We sell motors and fittings for large model aircraft from a catalogue, to modellers and small model shops. We need a brushless outrunner motor that drives the propeller directly, complete with its firewall mount and propeller clamp.

1. Supply: 12 lithium polymer cells, 44.4 V, through a sensorless 160 A controller. Three leads ending in 6 mm bullet plugs.
2. Speed constant 170 rpm/V; 7,000 rpm at most.
3. Torque: 4.5 N m lasting in the propeller's wash, and 6.7 N m for 15 s. Input up to 5,770 W.
4. Propellers: two blades, up to 26 inches and 0.3 kg, pulling up to 250 N. The aircraft may turn at 180 degrees a second at full speed.
5. Propeller fit: 10 mm centre hole, four M5 holes on a 30 mm circle, bosses 27 to 33 mm thick. An M4 thread on the axis takes a spinner. One common key must change the propeller.
6. Firewall: four M5 screws on a 75 mm square. Nothing may stand behind the firewall's front face.
7. Room: the turning body within 105 mm diameter, and the propeller seat no more than 90 mm from the firewall. Only the mount and the leads may reach outside that diameter.
8. Mass: 1,500 g at most, with mount and clamp.
9. Outdoor use from -15 to 40 °C.
10. Volume 200 a year. Factory cost no more than €280 each, with tooling spread over three years.

---

**What the propeller asks**

The torque is plain: 6.7 N m for 15 s. The harder load comes from turning the aircraft. I take the propeller's mass at a radius of gyration of 145 mm, because it is heaviest near the boss: 0.3 × 0.145² = 0.0063 kg m². At 7,000 rpm (733 rad/s), in a turn of 3.14 rad/s, a two-blade propeller peaks at twice the steady moment: 2 × 0.0063 × 733 × 3.14 = 29 N m. That bends everything from the hub to the firewall, and it sizes the shaft, bearings and mount. The 250 N pull is small beside it.

**A wide, short core**

At a core diameter of 81 mm and a length of 29.4 mm, 6.7 N m is 165 N round the rim, or 22 kPa of shear. A slimmer core of 69 mm would need 40 mm of length for the same shear. That uses up the whole 90 mm to the propeller seat and takes about 190 sheets instead of 140. I keep the wide one.

I choose 24 teeth and 28 magnets. With half as many magnets, each twice as wide, the steel ring behind them would have to be 4 mm thick instead of 2, which adds about 150 g. The price of many poles is frequency: 14 pole pairs at 7,000 rpm make 1,633 Hz. Eddy loss rises with the square of sheet thickness, so 0.35 mm sheet would lose three times as much as 0.2 mm. I take 0.2 mm.

The teeth are 2.1 mm wide. With 28 mm of iron at 2 T, one tooth carries 0.118 mWb. Eighteen turns a tooth, two teeth in series and four such pairs in parallel give 36 × 0.118 mWb × 14 × 0.966 = 0.057 V s/rad, or 167 rpm/V. A star connection would need one more joint, where its three phases meet, inside the motor or on a fourth bundle of wires. A delta can be closed in the plugs' solder cups.

Each tooth holds two layers of nine turns of 0.9 mm wire. Between neighbouring coils a channel stays open, about 1.5 mm wide at the foot and more at the tip, for cooling air. The slim teeth saturate, so I expect the torque constant to fall from 0.057 to 0.052 N m/A under load. That makes 87 A lasting and 130 A at peak.

I estimate 13 milliohms between plugs. Hot copper then loses 87² × 0.013 × 1.4 = 138 W, and the core perhaps 70 W. At 130 A for 15 s, 4.6 kJ goes into 180 g of copper, under 70 K of rise even if no heat leaves.

**Keeping 0.48 mm of air**

The magnets are 30 × 7.5 × 2.5 mm, bonded inside a ring of S355 steel, 91 by 87 mm, so spinning presses them into it. The magnets' inner face runs 0.48 mm from the core. A one-piece steel bell would be simpler, but its front would weigh nearly three times as much as aluminium. I turn the ring from tube and press it on an aluminium 7075 bell, whose spigot is 87.08 mm. Aluminium shrinks faster in the cold: over 35 K the fit loses 0.035 mm. With the tolerances at their worst 0.047 mm is there, so it stays tight at -15 °C. Short fingers on the spigot space the magnets.

The core sits on a turned carrier of 7075 with adhesive, against a shoulder. The peak torque shears that adhesive at less than 0.1 MPa. A 3 mm pin backs it up if heat softens it.

**Bearings and shaft**

The rear bearing is a 6000, and the front one a 6902 in the carrier's nose, reaching into the bell. Their centres are 34 mm apart, so 29 N m loads each with 853 N, against static ratings of about 2 kN. Fixing both endwise would be cheaper. But between a warm aluminium carrier and a steel shaft the length changes by some 0.03 mm, and the balls would carry it. So the rear bearing alone locates the rotor, its outer ring against a shoulder that takes the pull. The front one slides, pushed forward by two wave washers: 2.32 mm of squeeze × 40 N/mm = 93 N.

The shaft, of 42CrMo4, is 15 mm at the front bearing: 29,000 / 331 = 88 MPa. An M6 screw clamps the rear inner ring on the shaft's shoulder. The head stays 0.5 mm in front of the mount, and a socket reaches it through the mount's 28 mm opening.

**Where the money goes**

At 200 a year I avoid moulds and castings. The structural pieces are turned and milled from stock. Arms in one with the carrier would need 120 mm bar for its whole 44.5 mm length, so the mount is a separate 5 mm plate with four arms. The propeller hub is separate too, since otherwise 91 mm bar would be cut down to 42 mm. Only the sheets justify a die: 28,000 a year, with over a metre of cut edge each, is too much for a laser.

**Twenty-four wire ends, three leads**

The coil ends run on uncut round the carrier, over a strip of aramid card, to one rear window. Eight make a lead of 5.1 mm². Potting holds the leads in the window, about 1 mm clear of the mount. No bare copper lies inside the motor.

**Assembly and service**

The sheets are stacked, baked, coated with epoxy and wound. The shaft goes into the bell from the front, then the spacer, front bearing, ring, magnets and hub follow, and the rotor is balanced. The wound core goes on the carrier; the leads are potted and the winding is impregnated. After the rear bearing, shim and washers, the rotor goes in on a guide rod screwed into the shaft through the rear bearing, because the magnets pull hard. Shaft screw, mount and propeller clamp follow. Taking the rotor out reverses this, with the motor off the firewall.

**Check against the brief**

1. Supply and plugs: met. The peak of 130 A lies within the controller's 160 A.
2. Speed constant: 167 rpm/V by hand; to be tested. At 7,000 rpm and 130 A the motor then needs 41.9 + 2.4 = 44.3 V of the 44.4, so a sagging battery costs speed. Nothing in the motor holds it to 7,000 rpm: unloaded it reaches 167 × 44.4 = 7,415, so the buyer must be asked for a limit in the controller.
3. Torque: 4.5 and 6.7 N m are estimates, to be tested, above all the lasting figure in real airflow. Input is 130 × 44.4 = 5,772 W, to be tested with it.
4. Propeller loads: the bearings hold, at 853 N of about 2 kN. The shaft sees 88 MPa at the front bearing, but 29,000 / 169 = 172 MPa at its 12 mm collar if the hub's bond takes the whole moment; the mount sees 84 MPa. That both last isn't shown: their fatigue limits, with fillets and holes, must be worked out. The bell's 7.5 mm grip on the shaft and the hub's bond, which share the moment, are to be calculated for a hot bell, then tested. The propeller's inertia is my estimate.
5. Propeller fit: met. M5 × 45 bolts enter 14 mm of thread with a 27 mm boss and 8 mm with a 33 mm one. One 4 mm key does it, and the M4 thread is in the shaft's nose.
6. Firewall: met, with four 5.5 mm holes on a 75 mm square; the mount's screw heads are sunk flush.
7. Room: met, 91 of 105 mm diameter and 79 of 90 mm to the seat.
8. Mass: 1,320 g estimated, to be weighed.
9. Cold and heat: the ring's fit holds at -15 °C. The front bearing has at least 0.007 mm of play in its seat, and the cold takes 0.011 mm, so at the tightest limits it may grip until the motor warms. The seat's lower limit must rise by at least 0.004 mm. Its sliding in the cold is to be tested, as is running at 40 °C. Shaft, spacer, shim, wave washers and the core's tooth tips are bare steel and still need protection from damp.
10. Cost: not costed; quotes for the pieces, with the die shared by 600 motors, must settle it before release. The separate mount and hub, the turned pieces and the single stamping die serve it.

Weak spots: wider teeth would saturate less and lose less, at the cost of air space. The leads carry 17 A/mm² at 87 A and need the wash. A rearward push above about 93 N rests on the rear bearing's retaining compound, because its press fit of about 0.02 mm is lost when the carrier is some 70 K warmer. There is no temperature sensor, so the user must respect the 15 s. Whether the controller can cut the peak off is a question for the buyer.

design.py (build123d, millimetres) builds the pieces and their assembly, and ends with product, the parts list, where each made piece names the folder of its shop programs. Its other words: bodies: what moves as one, the first standing still; joins: how the copies of a body hold; joints: a tree, each at 0 in the pose drawn; flexible: thin and springy; cables: drawn only; order: each copy with the way it comes from, and how far; show: about six seconds of the product at work; stands: false if it is held, hung or bolted down; mounted: what a wall, door or bench holds; part_of: the larger machine; in_place: wound, tied or threaded where it sits; carries: the load of its use; yearly: how many are made in a year; spec: the ratings, loads, sizes and flows of such a product; drives: what moves each axis; tools: tool points with their payload; tolerances: datums, sizes and fits that matter, by piece.

FILE: design.py
"""Brushless outrunner 80.30, 170 rpm/V: 24 teeth, 28 poles, with mounting cross and propeller clamp."""

import math

from build123d import *


# Every piece is built about the motor's axis, its z. Stations (..._AT) run from the cross's rear face to the propeller.
AXIS_HEIGHT = 46
MOTOR_D = 91
EDGE = 0.3  # broken edges
LEAD_IN = 0.5  # chamfers on seats and bores
GLUE_GAP = 0.02
DRILL_POINT = 140
M4_CLEAR, M5_CLEAR = 4.5, 5.5
PITCH = {4: 0.7, 5: 0.8, 6: 1.0}
TAP_LEAD = 2.5  # pitches at a tap's tip that leave no full thread

# Mounting cross
CROSS_T = 5
CROSS_TIP_R, CROSS_END_R, CROSS_WAIST = 60, 8, 28
CROSS_BORE = 28
FIREWALL_SQUARE = 75  # for four M5 screws
CROSS_SCREW_PCD = 40
CROSS_SINK_D = 10.4  # ISO 15065 countersink for M5
CROSS_SCREW_L = 16
CROSS_END = (CROSS_TIP_R - CROSS_END_R) / math.sqrt(2)  # x and y of an end's centre
CROSS_WAIST_R = (CROSS_END**2 + (CROSS_END - CROSS_WAIST) ** 2 - CROSS_END_R**2) / (2 * (CROSS_END_R + CROSS_END - CROSS_WAIST))

# Stator core
STATOR_AT, STATOR_L = 14.5, 30
STATOR_D, STATOR_BORE = 81, 48
TEETH, TOOTH_W, TOOTH_ANGLE = 24, 2.1, 4.5
SLOT_ROOT_R, SLOT_TOP_R, SLOT_CORNER, SLOT_MOUTH = 27.2, 39.5, 1.2, 2.2
# The sheets carry bonding varnish. They are stacked on a keyed mandrel until the pressed core has its length within 0.1, and baked
LAMINATIONS, LAMINATION_T, LAMINATION_PITCH = 140, 0.2, 0.21
PIN_D, PIN_L, PIN_GROOVE_D, PIN_TOOTH = 3, 12, 3.05, 12  # the pin lies under that tooth
COAT_T, COAT_BORE, COAT_NOTCH = 0.2, 50.2, 3.4  # epoxy in the slots and over both ends; the tooth tips and the seat are masked
CORE_L = LAMINATIONS * LAMINATION_PITCH
COAT_END = (STATOR_L - CORE_L) / 2
CORE_AT = STATOR_AT + COAT_END
TOOTH_PITCH = 360 / TEETH
HALF_SLOT = math.radians(TOOTH_PITCH / 2)
SLOT_CENTRE = (SLOT_ROOT_R - TOOTH_W / 2) / (1 - math.sin(HALF_SLOT))  # of the round root
SLOT_R = SLOT_CENTRE - SLOT_ROOT_R
PIN_ANGLE = TOOTH_ANGLE + PIN_TOOTH * TOOTH_PITCH

# Winding: 18 turns a tooth, four coil pairs in parallel in each side of a delta, 36 turns in series, 13 milliohms between plugs
WIRE_D, WIRE_PITCH = 0.9, 1.0
LAYER_TURNS = 9
INNER_LAYER = TOOTH_W / 2 + COAT_T + WIRE_PITCH / 2  # from the tooth's middle to the wire's
OUTER_LAYER = INNER_LAYER + WIRE_PITCH
COIL_FOOT, COIL_TOP = 29.6, 38.5  # where the inner and the outer layer start along the tooth
LINK_R = 28.9  # where the wire passes from one tooth to the next
INNER_SINK = 0.4  # the inner layer turns so far short of the stator's face
TAIL_DROP, TAIL_BEND = 3.8, 1.2
TAIL_END_R = 28.2
PAIRS = TEETH // 2

# The 24 coil tails keep their enamel and run on uncut, round the carrier's tube, to the lead window
LANES, LANE_R, LANE_AT = 3, 25.6, 13.9  # so many lie side by side in a layer; the first lane is next to the tube and the core
TAIL_TURN, TAIL_DIVE, TAIL_RISE = 6, 30, 12  # degrees that a tail takes to turn round the tube, to reach its lane, and to leave it
WRAP_T, WRAP_ARC, WRAP_SEAM = 0.2, 358, 181  # the insulating band under them, with its seam where they part

# Leads: eight tails each, in a glass and silicone sleeve. They fall rearward to pass the guard ring
LEAD_ORDER = "VWU"
LEAD_D, LEAD_PITCH, LEAD_AT, LEAD_FALL = 4, 5, 8.2, 7  # LEAD_AT: over the cross's waist
BUNDLE_R = 1.1  # of the circle that the tails lie on
SLEEVE_X, LEAD_OUT, LEAD_BEND = 25.7, 45, 13  # where a sleeve begins, and where it is clear of the guard ring and bends
POTTING_COVER, POTTING_CAP, POTTING_END = 0.5, 31, 35  # the potting beds the leads, and shuts them in all round between these two
PLUG_D, PLUG_L, CUP_D, CUP_L, SLEEVE_T, SLEEVE_L = 6, 12, 7, 9, 0.4, 14
PLUG_Y, PLUG_PITCH = 38, 8.5

# Bearings. The rear one, a 6000-2Z, locates the rotor and takes the propeller's pull against its shoulder.
# The front one, a 6902-2Z, is tight on the shaft and slides in the carrier, where two nested wave washers push it forward with 90 N
REAR_BEARING_AT, REAR_BORE, REAR_D, REAR_W = 8, 10, 26, 8
REAR_RING_D, REAR_SHIELD, REAR_BALLS = 15.1, (15.7, 22.6), (18, 4.8)
FRONT_BEARING_AT, FRONT_BORE, FRONT_D, FRONT_W = 42.5, 15, 28, 7
FRONT_RING_D, FRONT_SHIELD, FRONT_BALLS = 19.2, (19.8, 25), (21.5, 3.5)
RACE_PLAY = 0.05  # the balls are given by their circle and their diameter
WAVES, WAVE_OD, WAVE_ID, WAVE_T, WAVE_HIGH = 2, 27.6, 23, 0.3, 1.1  # 3.42 high when free, 20 N/mm each
SEAT_SHIM_BORE, SEAT_SHIM_D, SHIM_T = 20, 27.9, 0.5
WAVE_AT = FRONT_BEARING_AT - WAVE_HIGH - (WAVES - 1) * WAVE_T
SPACER_BORE, SPACER_D, SPACER_L = 15.1, 18, 2  # between the front bearing and the bell

# Stator carrier; its rear face is z = 0
CARRIER_AT = CROSS_T
CARRIER_FLAT_R, RIB_DROP, RIB_END = 23.5, 4, 0.7  # the rear falls from the flat to the rim
GUARD_R, GUARD_REAR, GUARD_FRONT = 43, 5, 6.5
PLATE_T, PLATE_R = 4.2, 33
TUBE_D, STATOR_SEAT_D = 49.5, STATOR_BORE - 0.08  # the seat leaves room for adhesive
RELIEF_W, RELIEF_DEEP = 1.5, 0.3
NOSE_D, NOSE_FILLET = 31, 4
REAR_SEAT_D, FRONT_SEAT_D, WAIST_BORE = 25.98, 28.02, 22  # 26 N7 for the 6000 and 28 G7 for the 6902
REAR_MOUTH = 0.8
RIB_W, RIB_OFFSET, RIB_ANGLE, RIB_CHAMFER = 3, 8.5, 7.5, 0.8
SIDE_WINDOW, ARM_WINDOW = 27.5, 30.5  # inner edges: between the cross's arms, and under them
LEAD_WINDOW = 24.3  # the window that the leads leave by is deeper
WINDOW_ROOT, WINDOW_CORNER, WINDOW_DEEP = 2, 1.5, 6.8
CARRIER_THREAD, CARRIER_DRILL = 14, 16
POCKET_D, POCKET_R, POCKET_DEEP, POCKET_ANGLE = 7.5, 19, 33, 30  # lightening holes under the cross
SHOULDER_Z = CORE_AT - CARRIER_AT
SEAT_END_Z = STATOR_AT + STATOR_L - CARRIER_AT
CARRIER_L = FRONT_BEARING_AT + FRONT_W - CARRIER_AT
REAR_SEAT_Z = REAR_BEARING_AT + REAR_W - CARRIER_AT
FRONT_SEAT_Z = WAVE_AT - SHIM_T - CARRIER_AT
WRAP_R, WRAP_W = TUBE_D / 2 + GLUE_GAP, STATOR_AT - CARRIER_AT - PLATE_T
PIN_Z = SHOULDER_Z + CORE_L - PIN_L
RIB_SLOPE = RIB_DROP / (MOTOR_D / 2 - CARRIER_FLAT_R)

# Rotor ring and magnets
RING_AT, RING_L, RING_BORE = 12.5, 33, 87
POLES, MAGNET_L, MAGNET_W, MAGNET_T = 28, 30, 7.5, 2.5  # north and south face inward in turn
MAGNET_R = RING_BORE / 2 - GLUE_GAP

# Front bell; the face that the ring stands on is z = 0
BELL_AT = RING_AT + RING_L
RIM_T, SPOKE_TIP_R, SPOKE_TIP_Z, CROWN_D, CROWN_Z = 3, 44.5, 5, 35, 9.5
SPOKES, SPOKE_ANGLE, SPOKE_OFFSET, SPOKE_CHAMFER = 6, 10, 1.7, 1  # a flank's angle to the spoke's middle, and its distance from the axis
VENT_FOOT, VENT_R, VENT_ROOT, VENT_CORNER = 19.5, 41, 5, 3
SPIGOT_D, SPIGOT_BORE, SPIGOT_L = RING_BORE + 0.08, 82.6, 2  # tight in the ring down to -20 C
FINGER_L, MAGNET_SEAT_W = 2.5, 7.6
DOME_R, DOME_Z, EAVE_R, EAVE_Z, WALL_Z = 17, 6, 40, 3.2, 1.4  # the inside
PILOT_D, PILOT_L = 30, 4
BELL_TOP = CROWN_Z + PILOT_L
SPOKE_SLOPE = (CROWN_Z - SPOKE_TIP_Z) / (SPOKE_TIP_R - CROWN_D / 2)
MAGNET_AT = BELL_AT - SPIGOT_L - MAGNET_L

# Propeller hub and clamp washer: four M5 on a circle of 30 round a pilot of 10
HUB_AT, HUB_L, HUB_D, HUB_CONE_L, HUB_CHAMFER = BELL_AT + CROWN_Z, 24, 42, 17, 1
GROOVES_Z, GROOVE_R, GROOVE_DEEP = (5, 12.2), 2, 0.7
HUB_BORE = 12
RECESS_PLAY, FLANGE_ROOM = 0.3, 20  # round the bell's pilot and the shaft's flange
HUB_SCREW_PCD, HUB_SCREW_ANGLE, HUB_SCREW_L = 22, 45, 22
COUNTERBORE_D, COUNTERBORE_DEEP = 7.5, 4.5
PROP_PCD, PROP_BOLT_L, PROP_ROOM = 30, 45, 30  # these bolts suit propeller bosses of 27 to 33; M5 x 40 suit 22 to 28
PROP_FULL_THREAD, PROP_DRILL = 15, 18.2
PROP_THREAD = PROP_FULL_THREAD + TAP_LEAD * PITCH[5]
WASHER_T, WASHER_BORE, WASHER_HOLE = 4, 10.1, 5.3
SEAT_AT = HUB_AT + HUB_L
WASHER_AT = SEAT_AT + PROP_ROOM

# Shaft; its rear end is z = 0. It is 15 where the propeller's gyroscopic moment bends it: 90 MPa at 29 N m, in a turn of 180 degrees a second
SHAFT_AT, SHAFT_END_AT = 8.5, 117.5
TAIL_D, BODY_D, JOURNAL_D = 9.99, 14, 15.01  # sliding in the rear bearing, free, and tight in the front bearing
PRESS_D, COLLAR_D = 15.04, 11.98  # tight in the bell, bonded in the hub
PROP_PILOT_D = 9.98
TAPER_L, COLLAR_FILLET = 2, 1  # the lead-in to the front journal, and the collar's root
FLANGE_D, FLANGE_L = 17, 2
NOSE_THREAD, NOSE_DRILL = 8, 11  # M4 for a spinner
TAIL_THREAD, TAIL_DRILL = 15, 17  # M6
SHAFT_L = SHAFT_END_AT - SHAFT_AT
BODY_Z = REAR_BEARING_AT + REAR_W - SHAFT_AT
JOURNAL_Z = FRONT_BEARING_AT - LEAD_IN - SHAFT_AT
PRESS_Z = BELL_AT + DOME_Z - SHAFT_AT
FLANGE_Z = BELL_AT + BELL_TOP - SHAFT_AT
COLLAR_Z = FLANGE_Z + FLANGE_L
COLLAR_END_Z = SEAT_AT - EDGE - SHAFT_AT

# Shaft screw; the face that bears on the bearing is z = 0
HEX_AF, HEX_T = 17, 2.2
BEARING_FACE_D, BEARING_FACE_T = 14.5, 0.3
SHAFT_SCREW_L, NECK_D, NECK_L = 12, 4.6, 2  # M6; at 7 N m it clamps the rear inner ring on the shaft's shoulder with 5.8 kN

UP = (Align.CENTER, Align.CENTER, Align.MIN)
DOWN = (Align.CENTER, Align.CENTER, Align.MAX)


def polar(r, degrees):
    return Vector(r, 0).rotate(Axis.Z, degrees)


def tap_drill(d):
    return d - PITCH[d]


def rims(part, d, z):
    """The circular edges of that diameter at that height."""
    return [e for e in part.edges().filter_by(GeomType.CIRCLE) if abs(2 * e.radius - d) < 1e-3 and abs(e.arc_center.Z - z) < 1e-3]


def corners(sketch, *points):
    """The sketch's corners at those points."""
    return [sketch.vertices().sort_by_distance(p)[0] for p in points]


def blind_hole(d, depth, drill_d=None, drill_depth=None):
    """A hole down from z = 0 with a chamfered mouth and the drill's point; a thread stands at its major diameter."""
    r, end = (drill_d or d) / 2, drill_depth or depth
    step = [(d / 2, -depth)] if drill_d else []
    below = [(r, -depth)] if drill_d else []
    with BuildPart(mode=Mode.PRIVATE) as hole:
        with BuildSketch(Plane.XZ):
            Polygon((0, 0), (0, -end - r / math.tan(math.radians(DRILL_POINT / 2))), (r, -end), *below, *step, (d / 2, -EDGE), (d / 2 + EDGE, 0), align=None)
        revolve(axis=Axis.Z)
    return hole.part


def tapped_hole(d, depth, drill_depth):
    return blind_hole(d, depth, tap_drill(d), drill_depth)


def flank_y(x, angle, offset):
    """A window along +x has its flank at that angle, passing the axis at that offset."""
    return x * math.tan(math.radians(angle)) + offset / math.cos(math.radians(angle))


def flank_x(r, angle, offset):
    """Where that flank crosses the radius r."""
    return r * math.cos(math.radians(angle) + math.asin(offset / r))


def gap_sketch(foot, angle, offset, root):
    """The gap between two spokes or ribs, along +x: it starts at foot with rounded corners and is open at the rim."""
    far = MOTOR_D / 2 + 3
    with BuildSketch(mode=Mode.PRIVATE) as gap:
        Polygon(*[(x, side * flank_y(x, angle, offset)) for x, side in ((foot, -1), (far, -1), (far, 1), (foot, 1))], align=None)
        fillet(gap.vertices().group_by(Axis.X)[0], root)
    return gap.sketch


def window_sketch(gap, r, corner):
    """The part of a gap that goes through, inside the radius r."""
    with BuildSketch(mode=Mode.PRIVATE) as window:
        add(gap)
        Circle(r, mode=Mode.INTERSECT)
        fillet([v for v in window.vertices() if abs(math.hypot(v.X, v.Y) - r) < 1e-3 and abs(v.Y) > 1], corner)
    return window.sketch


def edge_line(angle, offset, height):
    """Where a flank meets a conical face, height(r), as z = z0 + slope * x."""
    (x0, z0), (x1, z1) = [(flank_x(r, angle, offset), height(r)) for r in (28, 44)]
    slope = (z1 - z0) / (x1 - x0)
    return z0 - slope * x0, slope


def sloping_chamfer(gap, line, size, floor, way):
    """What a chamfer of 45 degrees takes off a gap's sloping edge, above its floor; way is 1 on a front face, -1 on a rear face."""
    z0, slope = line
    outlines = []
    for grow in (-0.1, size + 0.8):
        with BuildPart(mode=Mode.PRIVATE) as prism:
            with BuildSketch():
                add(Pos(way * slope * grow, 0) * gap)
                offset(amount=grow, kind=Kind.INTERSECTION)
            extrude(amount=40, both=True)
            split(bisect_by=Plane((0, 0, z0 + way * (grow - size)), z_dir=(-slope, 0, 1)), keep=Keep.BOTTOM)
        outlines.append(prism.faces().sort_by(Axis.Z)[-1].outer_wire())
    return Solid.make_loft(outlines, ruled=True).split(Plane((0, 0, floor + 0.05 * way), z_dir=(0, 0, way)))


def make_mounting_cross():
    end, waist = Vector(CROSS_END, CROSS_END), Vector(CROSS_WAIST + CROSS_WAIST_R, 0)
    blend = end + (waist - end).normalized() * CROSS_END_R
    with BuildPart() as cross:
        with BuildSketch():
            with BuildLine():
                for turn in range(0, 360, 90):
                    a, b, c = (Vector(p).rotate(Axis.Z, turn) for p in ((blend.X, -blend.Y), blend, (blend.Y, blend.X)))
                    ThreePointArc(a, polar(CROSS_WAIST, turn), b)
                    ThreePointArc(b, polar(CROSS_TIP_R, turn + 45), c)
            make_face()
            Circle(CROSS_BORE / 2, mode=Mode.SUBTRACT)
            with GridLocations(FIREWALL_SQUARE, FIREWALL_SQUARE, 2, 2):
                Circle(M5_CLEAR / 2, mode=Mode.SUBTRACT)
        extrude(amount=CROSS_T)
        with Locations(Plane.YX), PolarLocations(CROSS_SCREW_PCD / 2, 4):
            CounterSinkHole(M5_CLEAR / 2, CROSS_SINK_D / 2, counter_sink_angle=90)
    return cross.part


def rib_rear(r):
    return (r - CARRIER_FLAT_R) * RIB_SLOPE


def rib_front(r):
    return PLATE_T + (r - PLATE_R) * (GUARD_FRONT - PLATE_T) / (GUARD_R - PLATE_R)


# A rear window: its inner edge, its flanks' angle and offset, and the angles at which it stands
SIDE_FLANK = (RIB_ANGLE, RIB_OFFSET - RIB_W / 2)
ARM_FLANK = (45 - RIB_ANGLE, -RIB_OFFSET - RIB_W / 2)
CARRIER_WINDOWS = [(LEAD_WINDOW, SIDE_FLANK, (0,)), (SIDE_WINDOW, SIDE_FLANK, (90, 180, 270)), (ARM_WINDOW, ARM_FLANK, (45, 135, 225, 315))]
POCKETS = [polar(POCKET_R, turn + side * POCKET_ANGLE) for turn in range(0, 360, 90) for side in (-1, 1)]


def make_stator_carrier():
    rim, seat = MOTOR_D / 2, STATOR_SEAT_D / 2
    with BuildPart() as carrier:
        with BuildSketch(Plane.XZ) as section:
            Polygon(
                (REAR_SEAT_D / 2, 0), (CARRIER_FLAT_R, 0), (rim - RIB_END, rib_rear(rim - RIB_END)), (rim, rib_rear(rim - RIB_END) + RIB_END),
                (rim, GUARD_FRONT), (GUARD_R, GUARD_FRONT), (PLATE_R, PLATE_T), (TUBE_D / 2, PLATE_T), (TUBE_D / 2, SHOULDER_Z),
                (seat - RELIEF_DEEP, SHOULDER_Z), (seat - RELIEF_DEEP, SHOULDER_Z + RELIEF_W), (seat, SHOULDER_Z + RELIEF_W),
                (seat, SEAT_END_Z), (NOSE_D / 2, SEAT_END_Z), (NOSE_D / 2, CARRIER_L), (FRONT_SEAT_D / 2, CARRIER_L),
                (FRONT_SEAT_D / 2, FRONT_SEAT_Z), (WAIST_BORE / 2, FRONT_SEAT_Z), (WAIST_BORE / 2, REAR_SEAT_Z), (REAR_SEAT_D / 2, REAR_SEAT_Z),
                align=None,
            )
            fillet(corners(section, (NOSE_D / 2, SEAT_END_Z)), NOSE_FILLET)
            chamfer(corners(section, (seat, SEAT_END_Z), (FRONT_SEAT_D / 2, CARRIER_L)), LEAD_IN)
            chamfer(corners(section, (REAR_SEAT_D / 2, 0)), REAR_MOUTH)
        revolve(axis=Axis.Z)
        # Eight windows leave the ribs, which stand proud of the guard ring
        for foot, flank, angles in CARRIER_WINDOWS:
            gap = gap_sketch(foot, *flank, WINDOW_ROOT)
            window = window_sketch(gap, GUARD_R, WINDOW_CORNER)  # round outer corners
            bevel = sloping_chamfer(gap, edge_line(*flank, rib_rear), RIB_CHAMFER, GUARD_REAR, -1)
            for angle in angles:
                extrude(gap.rotate(Axis.Z, angle), amount=GUARD_REAR, mode=Mode.SUBTRACT)
                extrude(window.rotate(Axis.Z, angle), amount=WINDOW_DEEP, mode=Mode.SUBTRACT)
                add(bevel.rotate(Axis.Z, angle), mode=Mode.SUBTRACT)
        thread, pocket = tapped_hole(5, CARRIER_THREAD, CARRIER_DRILL), blind_hole(POCKET_D, POCKET_DEEP)
        with PolarLocations(CROSS_SCREW_PCD / 2, 4):
            add(thread, rotation=(180, 0, 0), mode=Mode.SUBTRACT)
        with Locations(*POCKETS):
            add(pocket, rotation=(180, 0, 0), mode=Mode.SUBTRACT)
        with Locations(polar(STATOR_BORE / 2, PIN_ANGLE) + (0, 0, PIN_Z)):
            Cylinder(PIN_GROOVE_D / 2, CARRIER_L, align=UP, mode=Mode.SUBTRACT)
    return carrier.part


def slot_sketch(r):
    """A slot along +x with the root radius r, open at the rim."""
    blend = Vector(SLOT_CENTRE - r * math.sin(HALF_SLOT), r * math.cos(HALF_SLOT))
    end = blend + polar(STATOR_D / 2 - blend.X, TOOTH_PITCH / 2)
    with BuildSketch(mode=Mode.PRIVATE) as slot:
        with BuildLine():
            ThreePointArc(blend, (SLOT_CENTRE - r, 0), (blend.X, -blend.Y))
            Polyline((blend.X, -blend.Y), (end.X, -end.Y), end, blend)
        make_face()
    return slot.sketch


def star_sketch(bore, notch, coat=0):
    """The stator's outline, with a tooth along +x and a notch for the pin; a coat narrows the slots."""
    slot = window_sketch(slot_sketch(SLOT_R - coat), SLOT_TOP_R - coat, SLOT_CORNER - coat)
    with BuildSketch(mode=Mode.PRIVATE) as star:
        Circle(STATOR_D / 2)
        Circle(bore / 2, mode=Mode.SUBTRACT)
        with PolarLocations(0, TEETH, TOOTH_PITCH / 2):
            add(slot, mode=Mode.SUBTRACT)
        with PolarLocations(STATOR_D / 2, TEETH, TOOTH_PITCH / 2):
            Rectangle(2 * SLOT_MOUTH, SLOT_MOUTH - 2 * coat, mode=Mode.SUBTRACT)
        with Locations(polar(STATOR_BORE / 2, PIN_TOOTH * TOOTH_PITCH)):
            Circle(notch / 2, mode=Mode.SUBTRACT)
    return star.sketch


def make_lamination():
    with BuildPart() as lamination:
        extrude(star_sketch(STATOR_BORE, PIN_GROOVE_D), amount=LAMINATION_T)
    return lamination.part


def make_core_coat():
    """One skin, unbroken round every edge that the wire passes."""
    with BuildPart() as coat:
        extrude(star_sketch(COAT_BORE, COAT_NOTCH, COAT_T), amount=STATOR_L)
        extrude(Pos(0, 0, COAT_END) * star_sketch(STATOR_BORE, PIN_GROOVE_D), amount=CORE_L, mode=Mode.SUBTRACT)
    return coat.part


def conductors():
    """Where the wire of a coil pair runs through the slots, in its order."""
    runs = []
    for tooth, side in ((0, -1), (1, 1)):
        for start, way, layer in ((COIL_FOOT, 1, INNER_LAYER), (COIL_TOP, -1, OUTER_LAYER)):
            runs += [Vector(start + way * k * WIRE_PITCH / 2, side * (-1) ** k * layer).rotate(Axis.Z, tooth * TOOTH_PITCH) for k in range(2 * LAYER_TURNS)]
    runs[len(runs) // 2 - 1] = polar(LINK_R, TOOTH_PITCH / 2)
    return runs


def coil_path():
    """The wire's centre line as straights (two points) and bends (three), from one tail to the other."""
    runs, up = conductors(), Vector(0, 0, 1)

    def tail(foot):
        out, corner = foot.normalized(), foot - up * TAIL_DROP
        middle = corner + (up - out) * TAIL_BEND * (1 - math.sqrt(0.5))
        return out * TAIL_END_R - up * TAIL_DROP, corner - out * TAIL_BEND, middle, corner + up * TAIL_BEND

    first, last = tail(runs[0]), tail(runs[-1])
    path = [first[:2], first[1:]]
    for k, (here, there) in enumerate(zip(runs, runs[1:])):
        sink = INNER_SINK if (k + 1) % (4 * LAYER_TURNS) <= 2 * LAYER_TURNS else 0
        z, way = (STATOR_L - sink, 1) if k % 2 == 0 else (sink, -1)
        crown = (here + there) / 2 + up * (z + way * (there - here).length / 2)
        path += [(path[-1][-1], here + up * z), (here + up * z, crown, there + up * z)]
    return path + [(path[-1][-1], last[3]), last[:0:-1], last[1::-1]]


def make_coil_pair():
    path = coil_path()
    with BuildPart() as pair:
        with BuildLine() as wire:
            for points in path:
                Line(*points) if len(points) == 2 else ThreePointArc(*points)
        with BuildSketch(Plane(path[0][0], z_dir=path[0][1] - path[0][0])):
            Circle(WIRE_D / 2)
        sweep(path=wire.wire())
    return pair.part


def make_band_insulator():
    with BuildPart() as strip:
        with BuildSketch(Plane.XZ), Locations((WRAP_R, 0)):
            Rectangle(WRAP_T, WRAP_W, align=(Align.MIN, Align.MIN))
        revolve(axis=Axis.Z, revolution_arc=WRAP_ARC)
    return strip.part


def make_rotor_ring():
    with BuildPart() as ring:
        Cylinder(MOTOR_D / 2, RING_L, align=UP)
        Hole(RING_BORE / 2)
        chamfer(ring.edges().filter_by(GeomType.CIRCLE), EDGE)
    return ring.part


def make_magnet():
    with BuildPart() as magnet:
        with BuildSketch():
            Circle(MAGNET_R)
            Circle(MAGNET_R - MAGNET_T, mode=Mode.SUBTRACT)
            Rectangle(MOTOR_D, MAGNET_W, align=(Align.MIN, Align.CENTER), mode=Mode.INTERSECT)
        extrude(amount=MAGNET_L)
    return magnet.part


def spoke_top(r):
    return CROWN_Z - (r - CROWN_D / 2) * SPOKE_SLOPE


VENT_FLANK = (180 / SPOKES - SPOKE_ANGLE, -SPOKE_OFFSET)
VENT_ANGLES = [(k + 0.5) * 360 / SPOKES for k in range(SPOKES)]


def make_front_bell():
    rim, tips = MOTOR_D / 2, -SPIGOT_L - FINGER_L
    gap = gap_sketch(VENT_FOOT, *VENT_FLANK, VENT_ROOT)
    vent = window_sketch(gap, VENT_R, VENT_CORNER)
    bevel = sloping_chamfer(gap, edge_line(*VENT_FLANK, spoke_top), SPOKE_CHAMFER, RIM_T, 1)
    with BuildPart() as bell:
        with BuildSketch(Plane.XZ) as section:
            Polygon(
                (FRONT_BORE / 2, DOME_Z), (DOME_R, DOME_Z), (EAVE_R, EAVE_Z), (SPIGOT_BORE / 2, WALL_Z), (SPIGOT_BORE / 2, tips),
                (SPIGOT_D / 2, tips), (SPIGOT_D / 2, 0), (rim, 0), (rim, RIM_T), (SPOKE_TIP_R, SPOKE_TIP_Z), (CROWN_D / 2, CROWN_Z),
                (PILOT_D / 2, CROWN_Z), (PILOT_D / 2, BELL_TOP), (FRONT_BORE / 2, BELL_TOP),
                align=None,
            )
            chamfer(corners(section, (SPIGOT_D / 2, tips), (PILOT_D / 2, BELL_TOP)), LEAD_IN)
            chamfer(corners(section, (FRONT_BORE / 2, DOME_Z), (FRONT_BORE / 2, BELL_TOP)), EDGE)
        revolve(axis=Axis.Z)
        # Six vents leave the spokes, which stand proud of the rim
        for angle in VENT_ANGLES:
            extrude(Pos(0, 0, RIM_T) * gap.rotate(Axis.Z, angle), amount=BELL_TOP, mode=Mode.SUBTRACT)
            extrude(vent.rotate(Axis.Z, angle), amount=BELL_TOP, mode=Mode.SUBTRACT)
            add(bevel.rotate(Axis.Z, angle), mode=Mode.SUBTRACT)
        # Seats in the spigot space the magnets and take their torque
        with BuildSketch(Plane.XY.offset(tips)):
            with PolarLocations(MAGNET_R - MAGNET_T / 2, POLES):
                Rectangle(2 * MAGNET_T, MAGNET_SEAT_W)
        extrude(amount=FINGER_L, mode=Mode.SUBTRACT)
        with Locations((0, 0, BELL_TOP)), PolarLocations(HUB_SCREW_PCD / 2, 4, HUB_SCREW_ANGLE):
            CounterSinkHole(4 / 2, 4 / 2 + EDGE, counter_sink_angle=90)  # M4
    return bell.part


def hub_groove(z):
    """The centre of the round groove at that height on the hub's cone."""
    flank = Vector(HUB_D / 2 - CROWN_D / 2, HUB_CONE_L)
    return Vector(CROWN_D / 2, 0) + flank * (z / HUB_CONE_L) + flank.normalized().rotate(Axis.Z, -90) * (GROOVE_R - GROOVE_DEEP)


PILOT_RECESS = (PILOT_D / 2 + RECESS_PLAY, PILOT_L + RECESS_PLAY)
FLANGE_RECESS = (FLANGE_ROOM / 2, PILOT_L + FLANGE_L + RECESS_PLAY)


def make_propeller_hub():
    thread = tapped_hole(5, PROP_THREAD, PROP_DRILL)
    with BuildPart() as hub:
        with BuildSketch(Plane.XZ) as section:
            Polygon(
                (PILOT_RECESS[0], 0), (CROWN_D / 2, 0), (HUB_D / 2, HUB_CONE_L), (HUB_D / 2, HUB_L), (HUB_BORE / 2, HUB_L),
                (HUB_BORE / 2, FLANGE_RECESS[1]), FLANGE_RECESS, (FLANGE_RECESS[0], PILOT_RECESS[1]), PILOT_RECESS,
                align=None,
            )
            chamfer(corners(section, (HUB_D / 2, HUB_L)), HUB_CHAMFER)
            chamfer(corners(section, (PILOT_RECESS[0], 0), (HUB_BORE / 2, HUB_L)), LEAD_IN)
            chamfer(corners(section, (HUB_BORE / 2, FLANGE_RECESS[1])), COLLAR_FILLET)
            with Locations(*map(hub_groove, GROOVES_Z)):
                Circle(GROOVE_R, mode=Mode.SUBTRACT)
        revolve(axis=Axis.Z)
        with Locations((0, 0, HUB_L)):
            with PolarLocations(HUB_SCREW_PCD / 2, 4, HUB_SCREW_ANGLE):
                CounterBoreHole(M4_CLEAR / 2, COUNTERBORE_D / 2, COUNTERBORE_DEEP)
            with PolarLocations(PROP_PCD / 2, 4):
                add(thread, mode=Mode.SUBTRACT)
        chamfer(rims(hub, COUNTERBORE_D, HUB_L), EDGE)
    return hub.part


def make_clamp_washer():
    with BuildPart() as washer:
        Cylinder(HUB_D / 2, WASHER_T, align=UP)
        Hole(WASHER_BORE / 2)
        chamfer(rims(washer, HUB_D, WASHER_T), HUB_CHAMFER)
        chamfer(rims(washer, HUB_D, 0) + rims(washer, WASHER_BORE, 0), EDGE)
        with PolarLocations(PROP_PCD / 2, 4):
            Hole(WASHER_HOLE / 2)
    return washer.part


def make_shaft():
    nose, tail = tapped_hole(4, NOSE_THREAD, NOSE_DRILL), tapped_hole(6, TAIL_THREAD, TAIL_DRILL)
    steps = [(0, 0), (TAIL_D, 0), (TAIL_D, BODY_Z), (BODY_D, BODY_Z), (BODY_D, JOURNAL_Z - TAPER_L), (JOURNAL_D, JOURNAL_Z), (JOURNAL_D, PRESS_Z),
             (PRESS_D, PRESS_Z), (PRESS_D, FLANGE_Z), (FLANGE_D, FLANGE_Z), (FLANGE_D, COLLAR_Z), (COLLAR_D, COLLAR_Z), (COLLAR_D, COLLAR_END_Z),
             (PROP_PILOT_D, COLLAR_END_Z), (PROP_PILOT_D, SHAFT_L), (0, SHAFT_L)]
    with BuildPart() as shaft:
        with BuildSketch(Plane.XZ) as section:
            Polygon(*[(d / 2, z) for d, z in steps], align=None)
            chamfer(corners(section, (TAIL_D / 2, 0), (BODY_D / 2, BODY_Z), (PROP_PILOT_D / 2, SHAFT_L)), LEAD_IN)
            chamfer(corners(section, (COLLAR_D / 2, COLLAR_END_Z)), EDGE)
            fillet(corners(section, (COLLAR_D / 2, COLLAR_Z)), COLLAR_FILLET)
        revolve(axis=Axis.Z)
        add(tail, rotation=(180, 0, 0), mode=Mode.SUBTRACT)
        with Locations((0, 0, SHAFT_L)):
            add(nose, mode=Mode.SUBTRACT)
    return shaft.part


def make_shaft_screw():
    with BuildPart() as screw:
        with BuildSketch(Plane.XY.offset(-BEARING_FACE_T)):
            RegularPolygon(HEX_AF / 2, 6, major_radius=False)
        extrude(amount=-HEX_T)
        Cylinder(BEARING_FACE_D / 2, BEARING_FACE_T, align=DOWN)
        Cylinder(NECK_D / 2, NECK_L, align=UP)
        with Locations((0, 0, NECK_L)):
            Cylinder(6 / 2, SHAFT_SCREW_L - NECK_L, align=UP)  # M6
        chamfer(rims(screw, 6, SHAFT_SCREW_L), (6 - NECK_D) / 2)
    return screw.part


def plain_ring(bore, d, length, edge=0):
    with BuildPart() as ring:
        Cylinder(d / 2, length, align=UP)
        Hole(bore / 2)
        if edge:
            chamfer(rims(ring, bore, 0) + rims(ring, bore, length), edge)
    return ring.part


def make_bearing_spacer():
    with BuildPart() as spacer:
        Cylinder(SPACER_D / 2, SPACER_L, align=UP)
        Hole(SPACER_BORE / 2)
        chamfer(rims(spacer, SPACER_BORE, SPACER_L), EDGE)
    return spacer.part


def inner_ring(bore, d, width, balls):
    with BuildPart() as ring:
        add(plain_ring(bore, d, width, EDGE))
        with Locations((0, 0, width / 2)):
            Torus(balls[0] / 2, balls[1] / 2 + RACE_PLAY, mode=Mode.SUBTRACT)
    return ring.part


def outer_ring(d, width, shield, balls):
    with BuildPart() as ring:
        Cylinder(d / 2, width, align=UP)
        chamfer(ring.edges().filter_by(GeomType.CIRCLE), EDGE)
        Hole(shield[0] / 2)
        with Locations((0, 0, 0), (0, 0, width)):
            Cylinder(shield[1] / 2, 2 * EDGE, mode=Mode.SUBTRACT)  # the shields lie below the faces
        with Locations((0, 0, width / 2)):
            Torus(balls[0] / 2, balls[1] / 2)  # the row of balls
    return ring.part


def make_bearing_inner_ring():
    return inner_ring(REAR_BORE, REAR_RING_D, REAR_W, REAR_BALLS)


def make_bearing_outer_ring():
    return outer_ring(REAR_D, REAR_W, REAR_SHIELD, REAR_BALLS)


def make_front_bearing_inner_ring():
    return inner_ring(FRONT_BORE, FRONT_RING_D, FRONT_W, FRONT_BALLS)


def make_front_bearing_outer_ring():
    return outer_ring(FRONT_D, FRONT_W, FRONT_SHIELD, FRONT_BALLS)


def make_seat_shim():
    return plain_ring(SEAT_SHIM_BORE, SEAT_SHIM_D, SHIM_T)


def make_wave_washer():
    wave = (WAVE_HIGH - WAVE_T) / 2
    edges = [Edge.make_spline([polar(d / 2, a) + (0, 0, wave + wave * math.cos(math.radians(3 * a))) for a in range(0, 360, 10)], periodic=True) for d in (WAVE_ID, WAVE_OD)]
    with BuildPart() as washer:
        extrude(Face.make_surface_from_curves(*edges), amount=WAVE_T, dir=(0, 0, 1))
    return washer.part


def make_stator_pin():
    with BuildPart() as pin:
        Cylinder(PIN_D / 2, PIN_L, align=UP)
        chamfer(pin.edges().filter_by(GeomType.CIRCLE), EDGE)
    return pin.part


def cap_screw(d, length, head_d, key):
    """ISO 4762."""
    with BuildPart() as screw:
        Cylinder(head_d / 2, d, align=UP)
        Cylinder(d / 2, length, align=DOWN)
        chamfer(rims(screw, head_d, d) + rims(screw, d, -length), d / 10)
        with BuildSketch(Plane.XY.offset(d)):
            RegularPolygon(key / 2, 6, major_radius=False, rotation=30)
        extrude(amount=-0.55 * d, mode=Mode.SUBTRACT)
    return screw.part


def make_hub_screw():
    return cap_screw(4, HUB_SCREW_L, head_d=7, key=3)


def make_propeller_bolt():
    return cap_screw(5, PROP_BOLT_L, head_d=8.5, key=4)


def make_cross_screw():
    """ISO 7046 M5, cross recess H2."""
    d, head_d, head_h, recess, arm = 5, 9.3, 2.7, 5.2, 1.1
    with BuildPart() as screw:
        with BuildSketch(Plane.XZ):
            Polygon((0, 0), (0, -CROSS_SCREW_L), (d / 2 - LEAD_IN, -CROSS_SCREW_L), (d / 2, LEAD_IN - CROSS_SCREW_L), (d / 2, -head_h), (head_d / 2, (head_d - d) / 2 - head_h), (head_d / 2, 0), align=None)
        revolve(axis=Axis.Z)
        with BuildSketch(Plane.XZ, Plane.YZ):
            Polygon((-recess / 2, 0), (-arm, -head_h), (arm, -head_h), (recess / 2, 0), align=None)
        extrude(amount=arm / 2, both=True, mode=Mode.SUBTRACT)
    return screw.part


def make_bullet_plug():
    """The solder cup opens at z = 0."""
    with BuildPart() as plug:
        Cylinder(CUP_D / 2, CUP_L, align=UP)
        Cylinder(PLUG_D / 2, CUP_L + PLUG_L, align=UP)
        fillet(rims(plug, PLUG_D, CUP_L + PLUG_L), 1)
        Cylinder(LEAD_D / 2 + EDGE, CUP_L - 2, align=UP, mode=Mode.SUBTRACT)
        with BuildSketch(Plane.XY.offset(CUP_L + PLUG_L)):
            Circle(PLUG_D / 3)
            with PolarLocations(0, 3, angular_range=180):
                Rectangle(CUP_D, 0.5)  # slits make it spring
        extrude(amount=2 - PLUG_L, mode=Mode.SUBTRACT)
    return plug.part


def make_plug_sleeve():
    with BuildPart() as sleeve:
        with BuildSketch(Plane.XZ):
            inside = [(CUP_D / 2, CUP_L), (CUP_D / 2, 0), (LEAD_D / 2 + 0.1, -2), (LEAD_D / 2 + 0.1, CUP_L - SLEEVE_L)]
            Polygon(*inside, *[(r + SLEEVE_T, z) for r, z in inside[::-1]], align=None)
        revolve(axis=Axis.Z)
    return sleeve.part


def on_lead(x, phase="W"):
    """The middle of a lead in the window, at that x; z is the station."""
    return Vector(x, (LEAD_ORDER.index(phase) - 1) * LEAD_PITCH, LEAD_AT - (x - CROSS_WAIST) * math.tan(math.radians(LEAD_FALL)))


LEAD_WAY = Vector(1, 0, 0).rotate(Axis.Y, LEAD_FALL)


def make_lead_potting():
    """It fills the lead window's root from rib to rib, takes the pull of the leads and keeps them off the metal; z is the station."""
    rear, front = (lambda x, side=side: on_lead(x).Z + side * (LEAD_D / 2 + POTTING_COVER) for side in (-1, 1))
    plate = CARRIER_AT + PLATE_T
    with BuildPart() as potting:
        with BuildSketch(Plane.XZ):
            Polygon((LEAD_WINDOW, rear(LEAD_WINDOW)), (POTTING_END, rear(POTTING_END)), (POTTING_END, front(POTTING_END)),
                    (POTTING_CAP, front(POTTING_CAP)), (POTTING_CAP, plate), (LEAD_WINDOW, plate), align=None)
        extrude(amount=MOTOR_D / 2, both=True)
        extrude(gap_sketch(LEAD_WINDOW, *SIDE_FLANK, WINDOW_ROOT), amount=STATOR_AT, mode=Mode.INTERSECT)
        for phase in LEAD_ORDER:
            with Locations(Plane(on_lead(SLEEVE_X - WIRE_D, phase), z_dir=LEAD_WAY)):
                Cylinder(LEAD_D / 2, POTTING_END, align=UP, mode=Mode.SUBTRACT)
    return potting.part


MOTOR = Plane((0, 0, AXIS_HEIGHT), x_dir=(1, 0, 0), z_dir=(0, 1, 0))
FLIP = Rot(180, 0, 0)
LEAD_SIDE = LEAD_OUT + LEAD_BEND * (1 - LEAD_WAY.Z)  # where the leads run beside the rotor


def at(station, angle=0, r=0):
    return Location(MOTOR) * Pos(polar(r, angle) + (0, 0, station)) * Rot(0, 0, 0 if r else angle)


def plug_place(k):
    return Pos(LEAD_SIDE, PLUG_Y + (len(LEAD_ORDER) - 1 - k) * PLUG_PITCH, CUP_L + PLUG_L) * FLIP

if __name__ == "__main__":
    lamination, pair, magnet, wave = make_lamination(), make_coil_pair(), make_magnet(), make_wave_washer()
    cross_screw, hub_screw, bolt = make_cross_screw(), make_hub_screw(), make_propeller_bolt()
    plug, sleeve = make_bullet_plug(), make_plug_sleeve()
    assembly = Compound(children=[
        at(0) * make_mounting_cross(),  # Mounting cross-1
        *[at(0, 90 * k, CROSS_SCREW_PCD / 2) * FLIP * cross_screw for k in range(4)],  # Cross screw, thread lock
        at(CARRIER_AT) * make_stator_carrier(),  # Stator carrier-1
        at(CARRIER_AT + PLATE_T, WRAP_SEAM) * make_band_insulator(),  # Band insulator-1
        *[at(CORE_AT + k * LAMINATION_PITCH, TOOTH_ANGLE) * lamination for k in range(LAMINATIONS)],  # Stator lamination
        at(CARRIER_AT + PIN_Z, PIN_ANGLE, STATOR_BORE / 2) * make_stator_pin(),  # Stator pin-1
        at(STATOR_AT, TOOTH_ANGLE) * make_core_coat(),  # Core coat-1
        *[at(STATOR_AT, TOOTH_ANGLE + 2 * k * TOOTH_PITCH) * pair for k in range(PAIRS)],  # Coil pair
        at(0) * make_lead_potting(),  # Lead potting-1
        *[plug_place(k) * plug for k in range(3)],  # Bullet plug
        *[plug_place(k) * sleeve for k in range(3)],  # Plug sleeve
        at(REAR_BEARING_AT) * make_bearing_outer_ring(),  # Bearing outer ring-1
        at(REAR_BEARING_AT) * make_bearing_inner_ring(),  # Bearing inner ring-1
        at(FRONT_BEARING_AT) * make_front_bearing_outer_ring(),  # Front bearing outer ring-1
        at(FRONT_BEARING_AT) * make_front_bearing_inner_ring(),  # Front bearing inner ring-1
        at(CARRIER_AT + FRONT_SEAT_Z) * make_seat_shim(),  # Seat shim-1
        *[at(WAVE_AT + k * WAVE_T) * wave for k in range(WAVES)],  # Wave washer
        at(FRONT_BEARING_AT + FRONT_W) * make_bearing_spacer(),  # Bearing spacer-1
        at(SHAFT_AT) * make_shaft(),  # Shaft-1
        at(REAR_BEARING_AT) * make_shaft_screw(),  # Shaft screw, thread lock-1
        at(BELL_AT) * make_front_bell(),  # Front bell-1
        at(RING_AT) * make_rotor_ring(),  # Rotor ring-1
        *[at(MAGNET_AT, k * 360 / POLES) * magnet for k in range(POLES)],  # Magnet
        at(HUB_AT) * make_propeller_hub(),  # Propeller hub-1
        *[at(SEAT_AT - COUNTERBORE_DEEP, HUB_SCREW_ANGLE + 90 * k, HUB_SCREW_PCD / 2) * hub_screw for k in range(4)],  # Hub screw, thread lock
        at(WASHER_AT) * make_clamp_washer(),  # Clamp washer-1
        *[at(WASHER_AT + WASHER_T, 90 * k, PROP_PCD / 2) * bolt for k in range(4)],  # Propeller bolt, thread lock
    ])


def copies(piece, count):
    return [f"{piece}-{k + 1}" for k in range(count)]


def thread(male, d, start, end):
    """A thread on a piece's own axis."""
    return {"male": male, "d": d, "pitch": PITCH[d], "from": [0, 0, start], "to": [0, 0, end]}


def world(point):
    return list(MOTOR.from_local_coords(point))


def way(vector):
    return [vector.X, vector.Z, -vector.Y]


def lead(k, phase):
    """A sleeved lead: through the potting, out behind the guard ring, forward, and down to its plug."""
    out, cup = on_lead(LEAD_OUT, phase), plug_place(k).position
    return {"d": LEAD_D, "finish": "black rubber", "through": [
        ["stator", world(on_lead(SLEEVE_X, phase)), way(LEAD_WAY)],
        ["stator", world(out), way(LEAD_WAY)],
        ["stator", world(Vector(LEAD_SIDE, out.Y, out.Z + LEAD_BEND * LEAD_WAY.X)), FRONT],
        ["stator", list(cup + (0, 0, SLEEVE_L - CUP_L)), BELOW],
        ["stator", list(cup - (0, 0, CUP_L - 2)), BELOW],
    ]}


def tail_phases():
    """Each tail's angle and phase. The coil pairs follow one another round the delta, and every second one is reversed: AabBCcaABbcC, twice."""
    ends = [math.degrees(math.atan2(p.Y, p.X)) for p in (conductors()[0], conductors()[-1])]
    tails = []
    for pair in range(PAIRS):
        nodes = (pair - 1, pair) if pair % 2 == 0 else (pair, pair - 1)
        tails += [((TOOTH_ANGLE + 2 * pair * TOOTH_PITCH + end + 180) % 360 - 180, "UVW"[node % 3]) for end, node in zip(ends, nodes)]
    return sorted(tails)


def coil_tail(angle, phase):
    """A coil tail: inward, over the tails from further away into the next free lane, the short way round, and into its lead's sleeve."""
    top, mouth, bundle = STATOR_AT - TAIL_DROP, on_lead(SLEEVE_X + BUNDLE_R, phase), [a for a, p in TAILS if p == phase]
    layer, lane = divmod(sum(a / angle > 1 for a, _ in TAILS), LANES)
    span = math.degrees(math.atan2(mouth.Y, mouth.X)) - angle
    turn, run = math.copysign(1, span), abs(span) - TAIL_RISE
    round_tube = lambda gone, r, station: (polar(r, angle + turn * gone) + (0, 0, station), polar(turn, angle + turn * gone + 90))
    points = [(polar(TAIL_END_R, angle) + (0, 0, top), polar(-1, angle))]
    if run > 0:
        points.append(round_tube(TAIL_TURN, LANE_R, top))
    steps = int(run // TAIL_DIVE)
    points += [round_tube(run * (k + 1) / steps, LANE_R + lane * WIRE_PITCH, LANE_AT - layer * WIRE_PITCH) for k in range(steps)]
    points.append((mouth + polar(BUNDLE_R, 360 * bundle.index(angle) / len(bundle)), Vector(0, 0, -1)))
    return {"d": WIRE_D, "finish": ENAMEL, "through": [["stator", world(point), way(heading)] for point, heading in points]}


def fit(d, z, band, **more):
    """A toleranced diameter."""
    return {"at": [d / 2, 0, z], "size": band, **more}


def face_at(d, z, band):
    """A toleranced face, by a point at that diameter."""
    return {"at": [d / 2, 0, z], "place": band}


def limits(datums, *features):
    return {"general": "ISO 2768-mK", "datums": [[d / 2, 0, z] for d, z in datums], "features": list(features)}


TAILS = tail_phases()
STACK, COILS, MAGNETS = copies("Stator lamination", LAMINATIONS), copies("Coil pair", PAIRS), copies("Magnet", POLES)
PLUGS, SLEEVES = copies("Bullet plug", 3), copies("Plug sleeve", 3)
CROSS_SCREWS, HUB_SCREWS, BOLTS = copies("Cross screw, thread lock", 4), copies("Hub screw, thread lock", 4), copies("Propeller bolt, thread lock", 4)
SHAFT_SCREW = "Shaft screw, thread lock-1"
FRONT, REAR, ABOVE, BELOW = [0, 1, 0], [0, -1, 0], [0, 0, 1], [0, 0, -1]
BLUE, BLACK, ENAMEL = "#1a22b4 anodised aluminium", "#2a2a2a anodised aluminium", "#40261a varnished copper"

product = {
    "name": "Brushless outrunner motor 80.30, 170 KV",
    "yearly": 200,
    "pieces": {
        "Mounting cross": {"folder": "mounting_cross", "material": "aluminium 7075-T6", "finish": BLACK},
        "Stator carrier": {"folder": "stator_carrier", "material": "aluminium 7075-T6", "finish": BLUE},
        "Stator lamination": {"folder": "stator_lamination", "material": "electrical steel M270-35A", "finish": "#303030 steel"},
        "Band insulator": {"folder": "band_insulator", "material": "card", "finish": "#1a22b4 card"},
        "Coil pair": {"folder": "coil_pair", "material": "copper", "finish": ENAMEL, "flexible": True},
        "Bearing spacer": {"folder": "bearing_spacer", "material": "free-cutting steel 11SMnPb30", "finish": "bright steel"},
        "Shaft": {"folder": "shaft", "material": "alloy steel 42CrMo4", "finish": "bright steel",
                  "threads": [thread(False, 6, 0, TAIL_THREAD), thread(False, 4, SHAFT_L, SHAFT_L - NOSE_THREAD)]},
        "Shaft screw, thread lock": {"folder": "shaft_screw", "material": "alloy steel 42CrMo4", "finish": "#a2967a zinc steel", "threads": [thread(True, 6, NECK_L, SHAFT_SCREW_L)]},
        "Front bell": {"folder": "front_bell", "material": "aluminium 7075-T6", "finish": BLUE},
        "Rotor ring": {"folder": "rotor_ring", "material": "structural steel S355", "finish": "#c3d48c zinc steel"},
        "Propeller hub": {"folder": "propeller_hub", "material": "aluminium 7075-T6", "finish": BLACK},
        "Clamp washer": {"folder": "clamp_washer", "material": "aluminium 7075-T6", "finish": BLACK},
        "Magnet": {"bought": "neodymium arc magnet N42SH 30 x 7.5 x 2.5, 150 C, epoxy coated", "material": "neodymium", "finish": "#128a16 paint", "grams": 4.2},
        # Two resins that the maker applies in place: powder fused onto the hot core before winding, and paste round the leads
        "Core coat": {"bought": "epoxy resin, slot insulating powder, 180 C", "material": "epoxy resin", "finish": "#303030 paint", "grams": 8.5},
        "Lead potting": {"bought": "epoxy potting paste, toughened, 180 C", "material": "epoxy resin", "finish": "black plastic", "grams": 0.8},
        # Both bearings are shielded, with C3 play and grease for 150 C
        "Bearing outer ring": {"bought": "BEARING 6000"},
        "Bearing inner ring": {"bought": "BEARING 6000"},
        "Front bearing outer ring": {"bought": "BEARING 6902"},
        "Front bearing inner ring": {"bought": "BEARING 6902"},
        "Wave washer": {"bought": "wave spring washer for bearing 6001, 27.6 x 23 x 0.3, 40 N", "material": "spring steel", "finish": "bright steel", "grams": 0.431, "flexible": True},
        "Seat shim": {"bought": "shim ring 20 x 28 x 0.5, steel, DIN 988", "material": "steel strip, cold rolled", "finish": "steel", "grams": 1.17},
        "Stator pin": {"bought": f"ISO2338 {PIN_D}x{PIN_L}"},
        "Cross screw, thread lock": {"bought": f"countersunk screw with cross recess ISO 7046 M5 x {CROSS_SCREW_L}, 8.8", "material": "steel", "finish": "#a2967a zinc steel", "grams": 2.7,
                                     "threads": [thread(True, 5, -2.7, -CROSS_SCREW_L)]},
        "Hub screw, thread lock": {"bought": f"ISO4762 M4x{HUB_SCREW_L}", "finish": "zinc steel"},
        "Propeller bolt, thread lock": {"bought": f"ISO4762 M5x{PROP_BOLT_L}", "finish": "zinc steel"},
        "Bullet plug": {"bought": "bullet connector plug 6 mm, gold plated, 150 A", "material": "brass", "finish": "gold", "grams": 3},
        "Plug sleeve": {"bought": "heat-shrink sleeve 9/3 x 14, adhesive lined", "material": "polyolefin", "finish": "black rubber", "grams": 0.15, "flexible": True},
    },
    "bodies": {
        "stator": ["Mounting cross-1", "Stator carrier-1"],
        "rotor": ["Shaft-1", SHAFT_SCREW, "Front bell-1", "Rotor ring-1", "Propeller hub-1", "Clamp washer-1", "Bearing spacer-1",
                  "Bearing inner ring-1", "Front bearing inner ring-1", *MAGNETS, *HUB_SCREWS, *BOLTS],
    },
    "joins": [
        # The core is bonded sheet to sheet, and to the carrier with an adhesive for 150 C
        *[[a, b, "glue"] for a, b in zip(["Core coat-1", *STACK], STACK)],
        *[[sheet, "Stator carrier-1", "glue"] for sheet in STACK[8:-3]],
        ["Stator pin-1", "Stator carrier-1", "glue"],
        ["Band insulator-1", "Stator carrier-1", "glue"],
        *[[coil, "Core coat-1", "glue"] for coil in COILS],
        ["Lead potting-1", "Stator carrier-1", "glue"],
        *[[sleeve, plug, "glue"] for sleeve, plug in zip(SLEEVES, PLUGS)],
        # The presses between steel and aluminium also get retaining compound; bell and ring go on warm
        ["Bearing outer ring-1", "Stator carrier-1", "press"],
        ["Shaft-1", "Front bell-1", "press"],
        ["Rotor ring-1", "Front bell-1", "press"],
        ["Front bearing inner ring-1", "Shaft-1", "press"],
        # Retaining compound lets the hub share the propeller's moment with the bell
        ["Propeller hub-1", "Shaft-1", "glue"],
        # Epoxy for 150 C; the dabs of it that balance the rotor are left out
        *[[magnet, "Rotor ring-1", "glue"] for magnet in MAGNETS],
    ],
    "joints": [{"name": "rotor", "type": "hinge", "on": "stator", "moves": "rotor", "at": [0, REAR_BEARING_AT, AXIS_HEIGHT], "axis": FRONT}],
    # 170 rpm/V, 7,000 rpm at most, 0.052 N m/A under load: 87 A lasting in the propeller's wash, 130 A for 15 s.
    # At 87 A and 7,000 rpm the hot winding loses 140 W and the core 70 W.
    "drives": [{"joint": "rotor", "by": ["Coil pair-1", "Magnet-1"], "rated": 4.5, "peak": 6.7, "speed": 42000, "brake": False}],
    # Mass and pull of a propeller of 26 inches are estimates
    "tools": [{"on": "Propeller hub-1", "at": [0, SEAT_AT, AXIS_HEIGHT], "payload_kg": 0.3}],
    "carries": [{"on": ["Propeller hub-1"], "newtons": 250, "way": FRONT}],
    # Supply: one rail, three phases from the aircraft's sensorless controller, 37 to 44.4 V (10 to 12 lithium polymer cells), 130 A for 15 s.
    # Each phase: a 6 mm bullet plug and eight coil tails, 5.1 mm2 in all, in one sleeve. The delta is closed in the three plugs' solder cups, and nowhere else is the wire bare.
    # There is no brake, encoder, fan or board; current limit, throttle cut and arming plug are the aircraft's.
    "cables": [*[lead(k, phase) for k, phase in enumerate(LEAD_ORDER)], *[coil_tail(*end) for end in TAILS]],
    "order": [
        {"group": "wound stator", "steps": [
            {"put": STACK[:1]},
            *[{"put": [sheet], "from": FRONT, "travel": 5} for sheet in STACK[1:]],
            {"put": ["Core coat-1"], "in_place": "poured"},
            *[{"put": [coil], "in_place": "wound"} for coil in COILS],
        ]},
        {"group": "rotor", "steps": [
            {"put": ["Front bell-1"]},
            {"put": ["Shaft-1"], "from": FRONT, "travel": 60},
            {"put": ["Bearing spacer-1"], "from": REAR, "travel": 50},
            {"put": ["Front bearing outer ring-1", "Front bearing inner ring-1"], "from": REAR, "travel": 50},
            {"put": ["Rotor ring-1"], "from": REAR, "travel": 45},
            {"put": MAGNETS, "from": REAR, "travel": 40},
            {"put": ["Propeller hub-1"], "from": FRONT, "travel": 70},
            {"put": HUB_SCREWS, "from": FRONT, "travel": 70},
        ]},
        {"put": ["Stator carrier-1"]},
        {"put": ["Band insulator-1"], "from": FRONT, "travel": 45},
        {"put": ["@wound stator"], "from": FRONT, "travel": 50},
        {"put": ["Stator pin-1"], "from": FRONT, "travel": 20},
        {"put": ["Lead potting-1"], "in_place": "poured"},
        {"put": ["Bearing outer ring-1", "Bearing inner ring-1"], "from": REAR, "travel": 15},
        *[{"put": [ring], "from": FRONT, "travel": 15} for ring in ["Seat shim-1", *copies("Wave washer", WAVES)]],
        # The magnets pull hard: a guide rod, screwed into the shaft's tail through the rear bearing, leads the rotor in
        {"put": ["@rotor"], "from": FRONT, "travel": 50},
        {"put": [SHAFT_SCREW], "from": REAR, "travel": 20},
        {"put": ["Mounting cross-1"], "from": REAR, "travel": 10},
        {"put": CROSS_SCREWS, "from": REAR, "travel": 20},
        {"put": ["Clamp washer-1"], "from": FRONT, "travel": 15},
        {"put": BOLTS, "from": FRONT, "travel": 55},
        {"put": PLUGS, "from": BELOW, "travel": 10},
        {"put": SLEEVES, "from": ABOVE, "travel": 15},
    ],
    "show": [
        {"move": {"rotor": 180}, "seconds": 1.5},
        {"move": {"rotor": 1980}, "seconds": 3.5, "steady": True},
        {"move": {"rotor": 2160}, "seconds": 1},
    ],
    # Limits hold after coating. The faces that set the wave washers' room keep it within 0.3, which is 12 N of their push
    "tolerances": {
        "Stator carrier": limits(
            [(REAR_SEAT_D + 4, 0), (STATOR_SEAT_D, PIN_Z)],
            fit(REAR_SEAT_D, REAR_SEAT_Z - REAR_W / 2, [-0.008, 0.013], position=0.03, ra=0.8),
            fit(FRONT_SEAT_D, CARRIER_L - FRONT_W / 2, [-0.013, 0.008], position=0.02, ra=0.8),
            fit(STATOR_SEAT_D, PIN_Z, "js8"),
            face_at(REAR_D - 2, REAR_SEAT_Z, 0.05), face_at(FRONT_D - 2, FRONT_SEAT_Z, 0.05), face_at(TUBE_D - 1, SHOULDER_Z, 0.1)),
        "Stator lamination": limits(
            [(COAT_BORE, 0), (STATOR_BORE, LAMINATION_T / 2)],
            fit(STATOR_BORE, LAMINATION_T / 2, "JS10"), fit(STATOR_D, LAMINATION_T / 2, "h10", position=0.08)),
        "Shaft": limits(
            [(TAIL_D + 2, BODY_Z), (JOURNAL_D, JOURNAL_Z + FRONT_W / 2)],
            fit(TAIL_D, BODY_Z / 2, "h5", position=0.01, ra=0.4), fit(JOURNAL_D, JOURNAL_Z + FRONT_W / 2, "h5", ra=0.4),
            fit(PRESS_D, PRESS_Z + 1, "h5", position=0.01), fit(COLLAR_D, COLLAR_END_Z - 1, "h6", position=0.01), fit(PROP_PILOT_D, SHAFT_L - 2, "h7"),
            face_at(FLANGE_D - 1, FLANGE_Z, 0.03)),
        "Bearing spacer": limits([(SPACER_D - 1, 0)], fit(SPACER_BORE, SPACER_L / 2, "H9"), face_at(SPACER_D - 1, SPACER_L, 0.03)),
        "Front bell": limits(
            [(FLANGE_D, BELL_TOP), (FRONT_BORE, CROWN_Z)],
            fit(FRONT_BORE, CROWN_Z, "H7"), fit(SPIGOT_D, -SPIGOT_L / 2, "js6", position=0.03),
            face_at(FLANGE_D, DOME_Z, 0.05), face_at(MOTOR_D - 2, 0, 0.1)),
        "Rotor ring": limits([(MOTOR_D - 2, RING_L), (RING_BORE, RING_L / 2)], fit(RING_BORE, RING_L / 2, "H6"), face_at(MOTOR_D - 2, 0, 0.1)),
        "Propeller hub": limits([(CROWN_D - 1, 0), (HUB_BORE, HUB_CONE_L)], fit(HUB_BORE, HUB_CONE_L, "H7"), face_at(HUB_D - 4, HUB_L, 0.05)),
    },
    "stands": False,
    "mounted": ["Mounting cross-1"],
    "part_of": "model aircraft",
    "spec": {"grams": 1210 + 110, "volts": 44.4, "watts": 5770, "rpm": 7000,
             "mates": [["Mounting cross-1", f"holes {FIREWALL_SQUARE}"], ["Propeller hub-1", f"PCD {PROP_PCD}"]],
             "loads": [{"joint": "rotor", "newton_metres": 6.7}]},
}
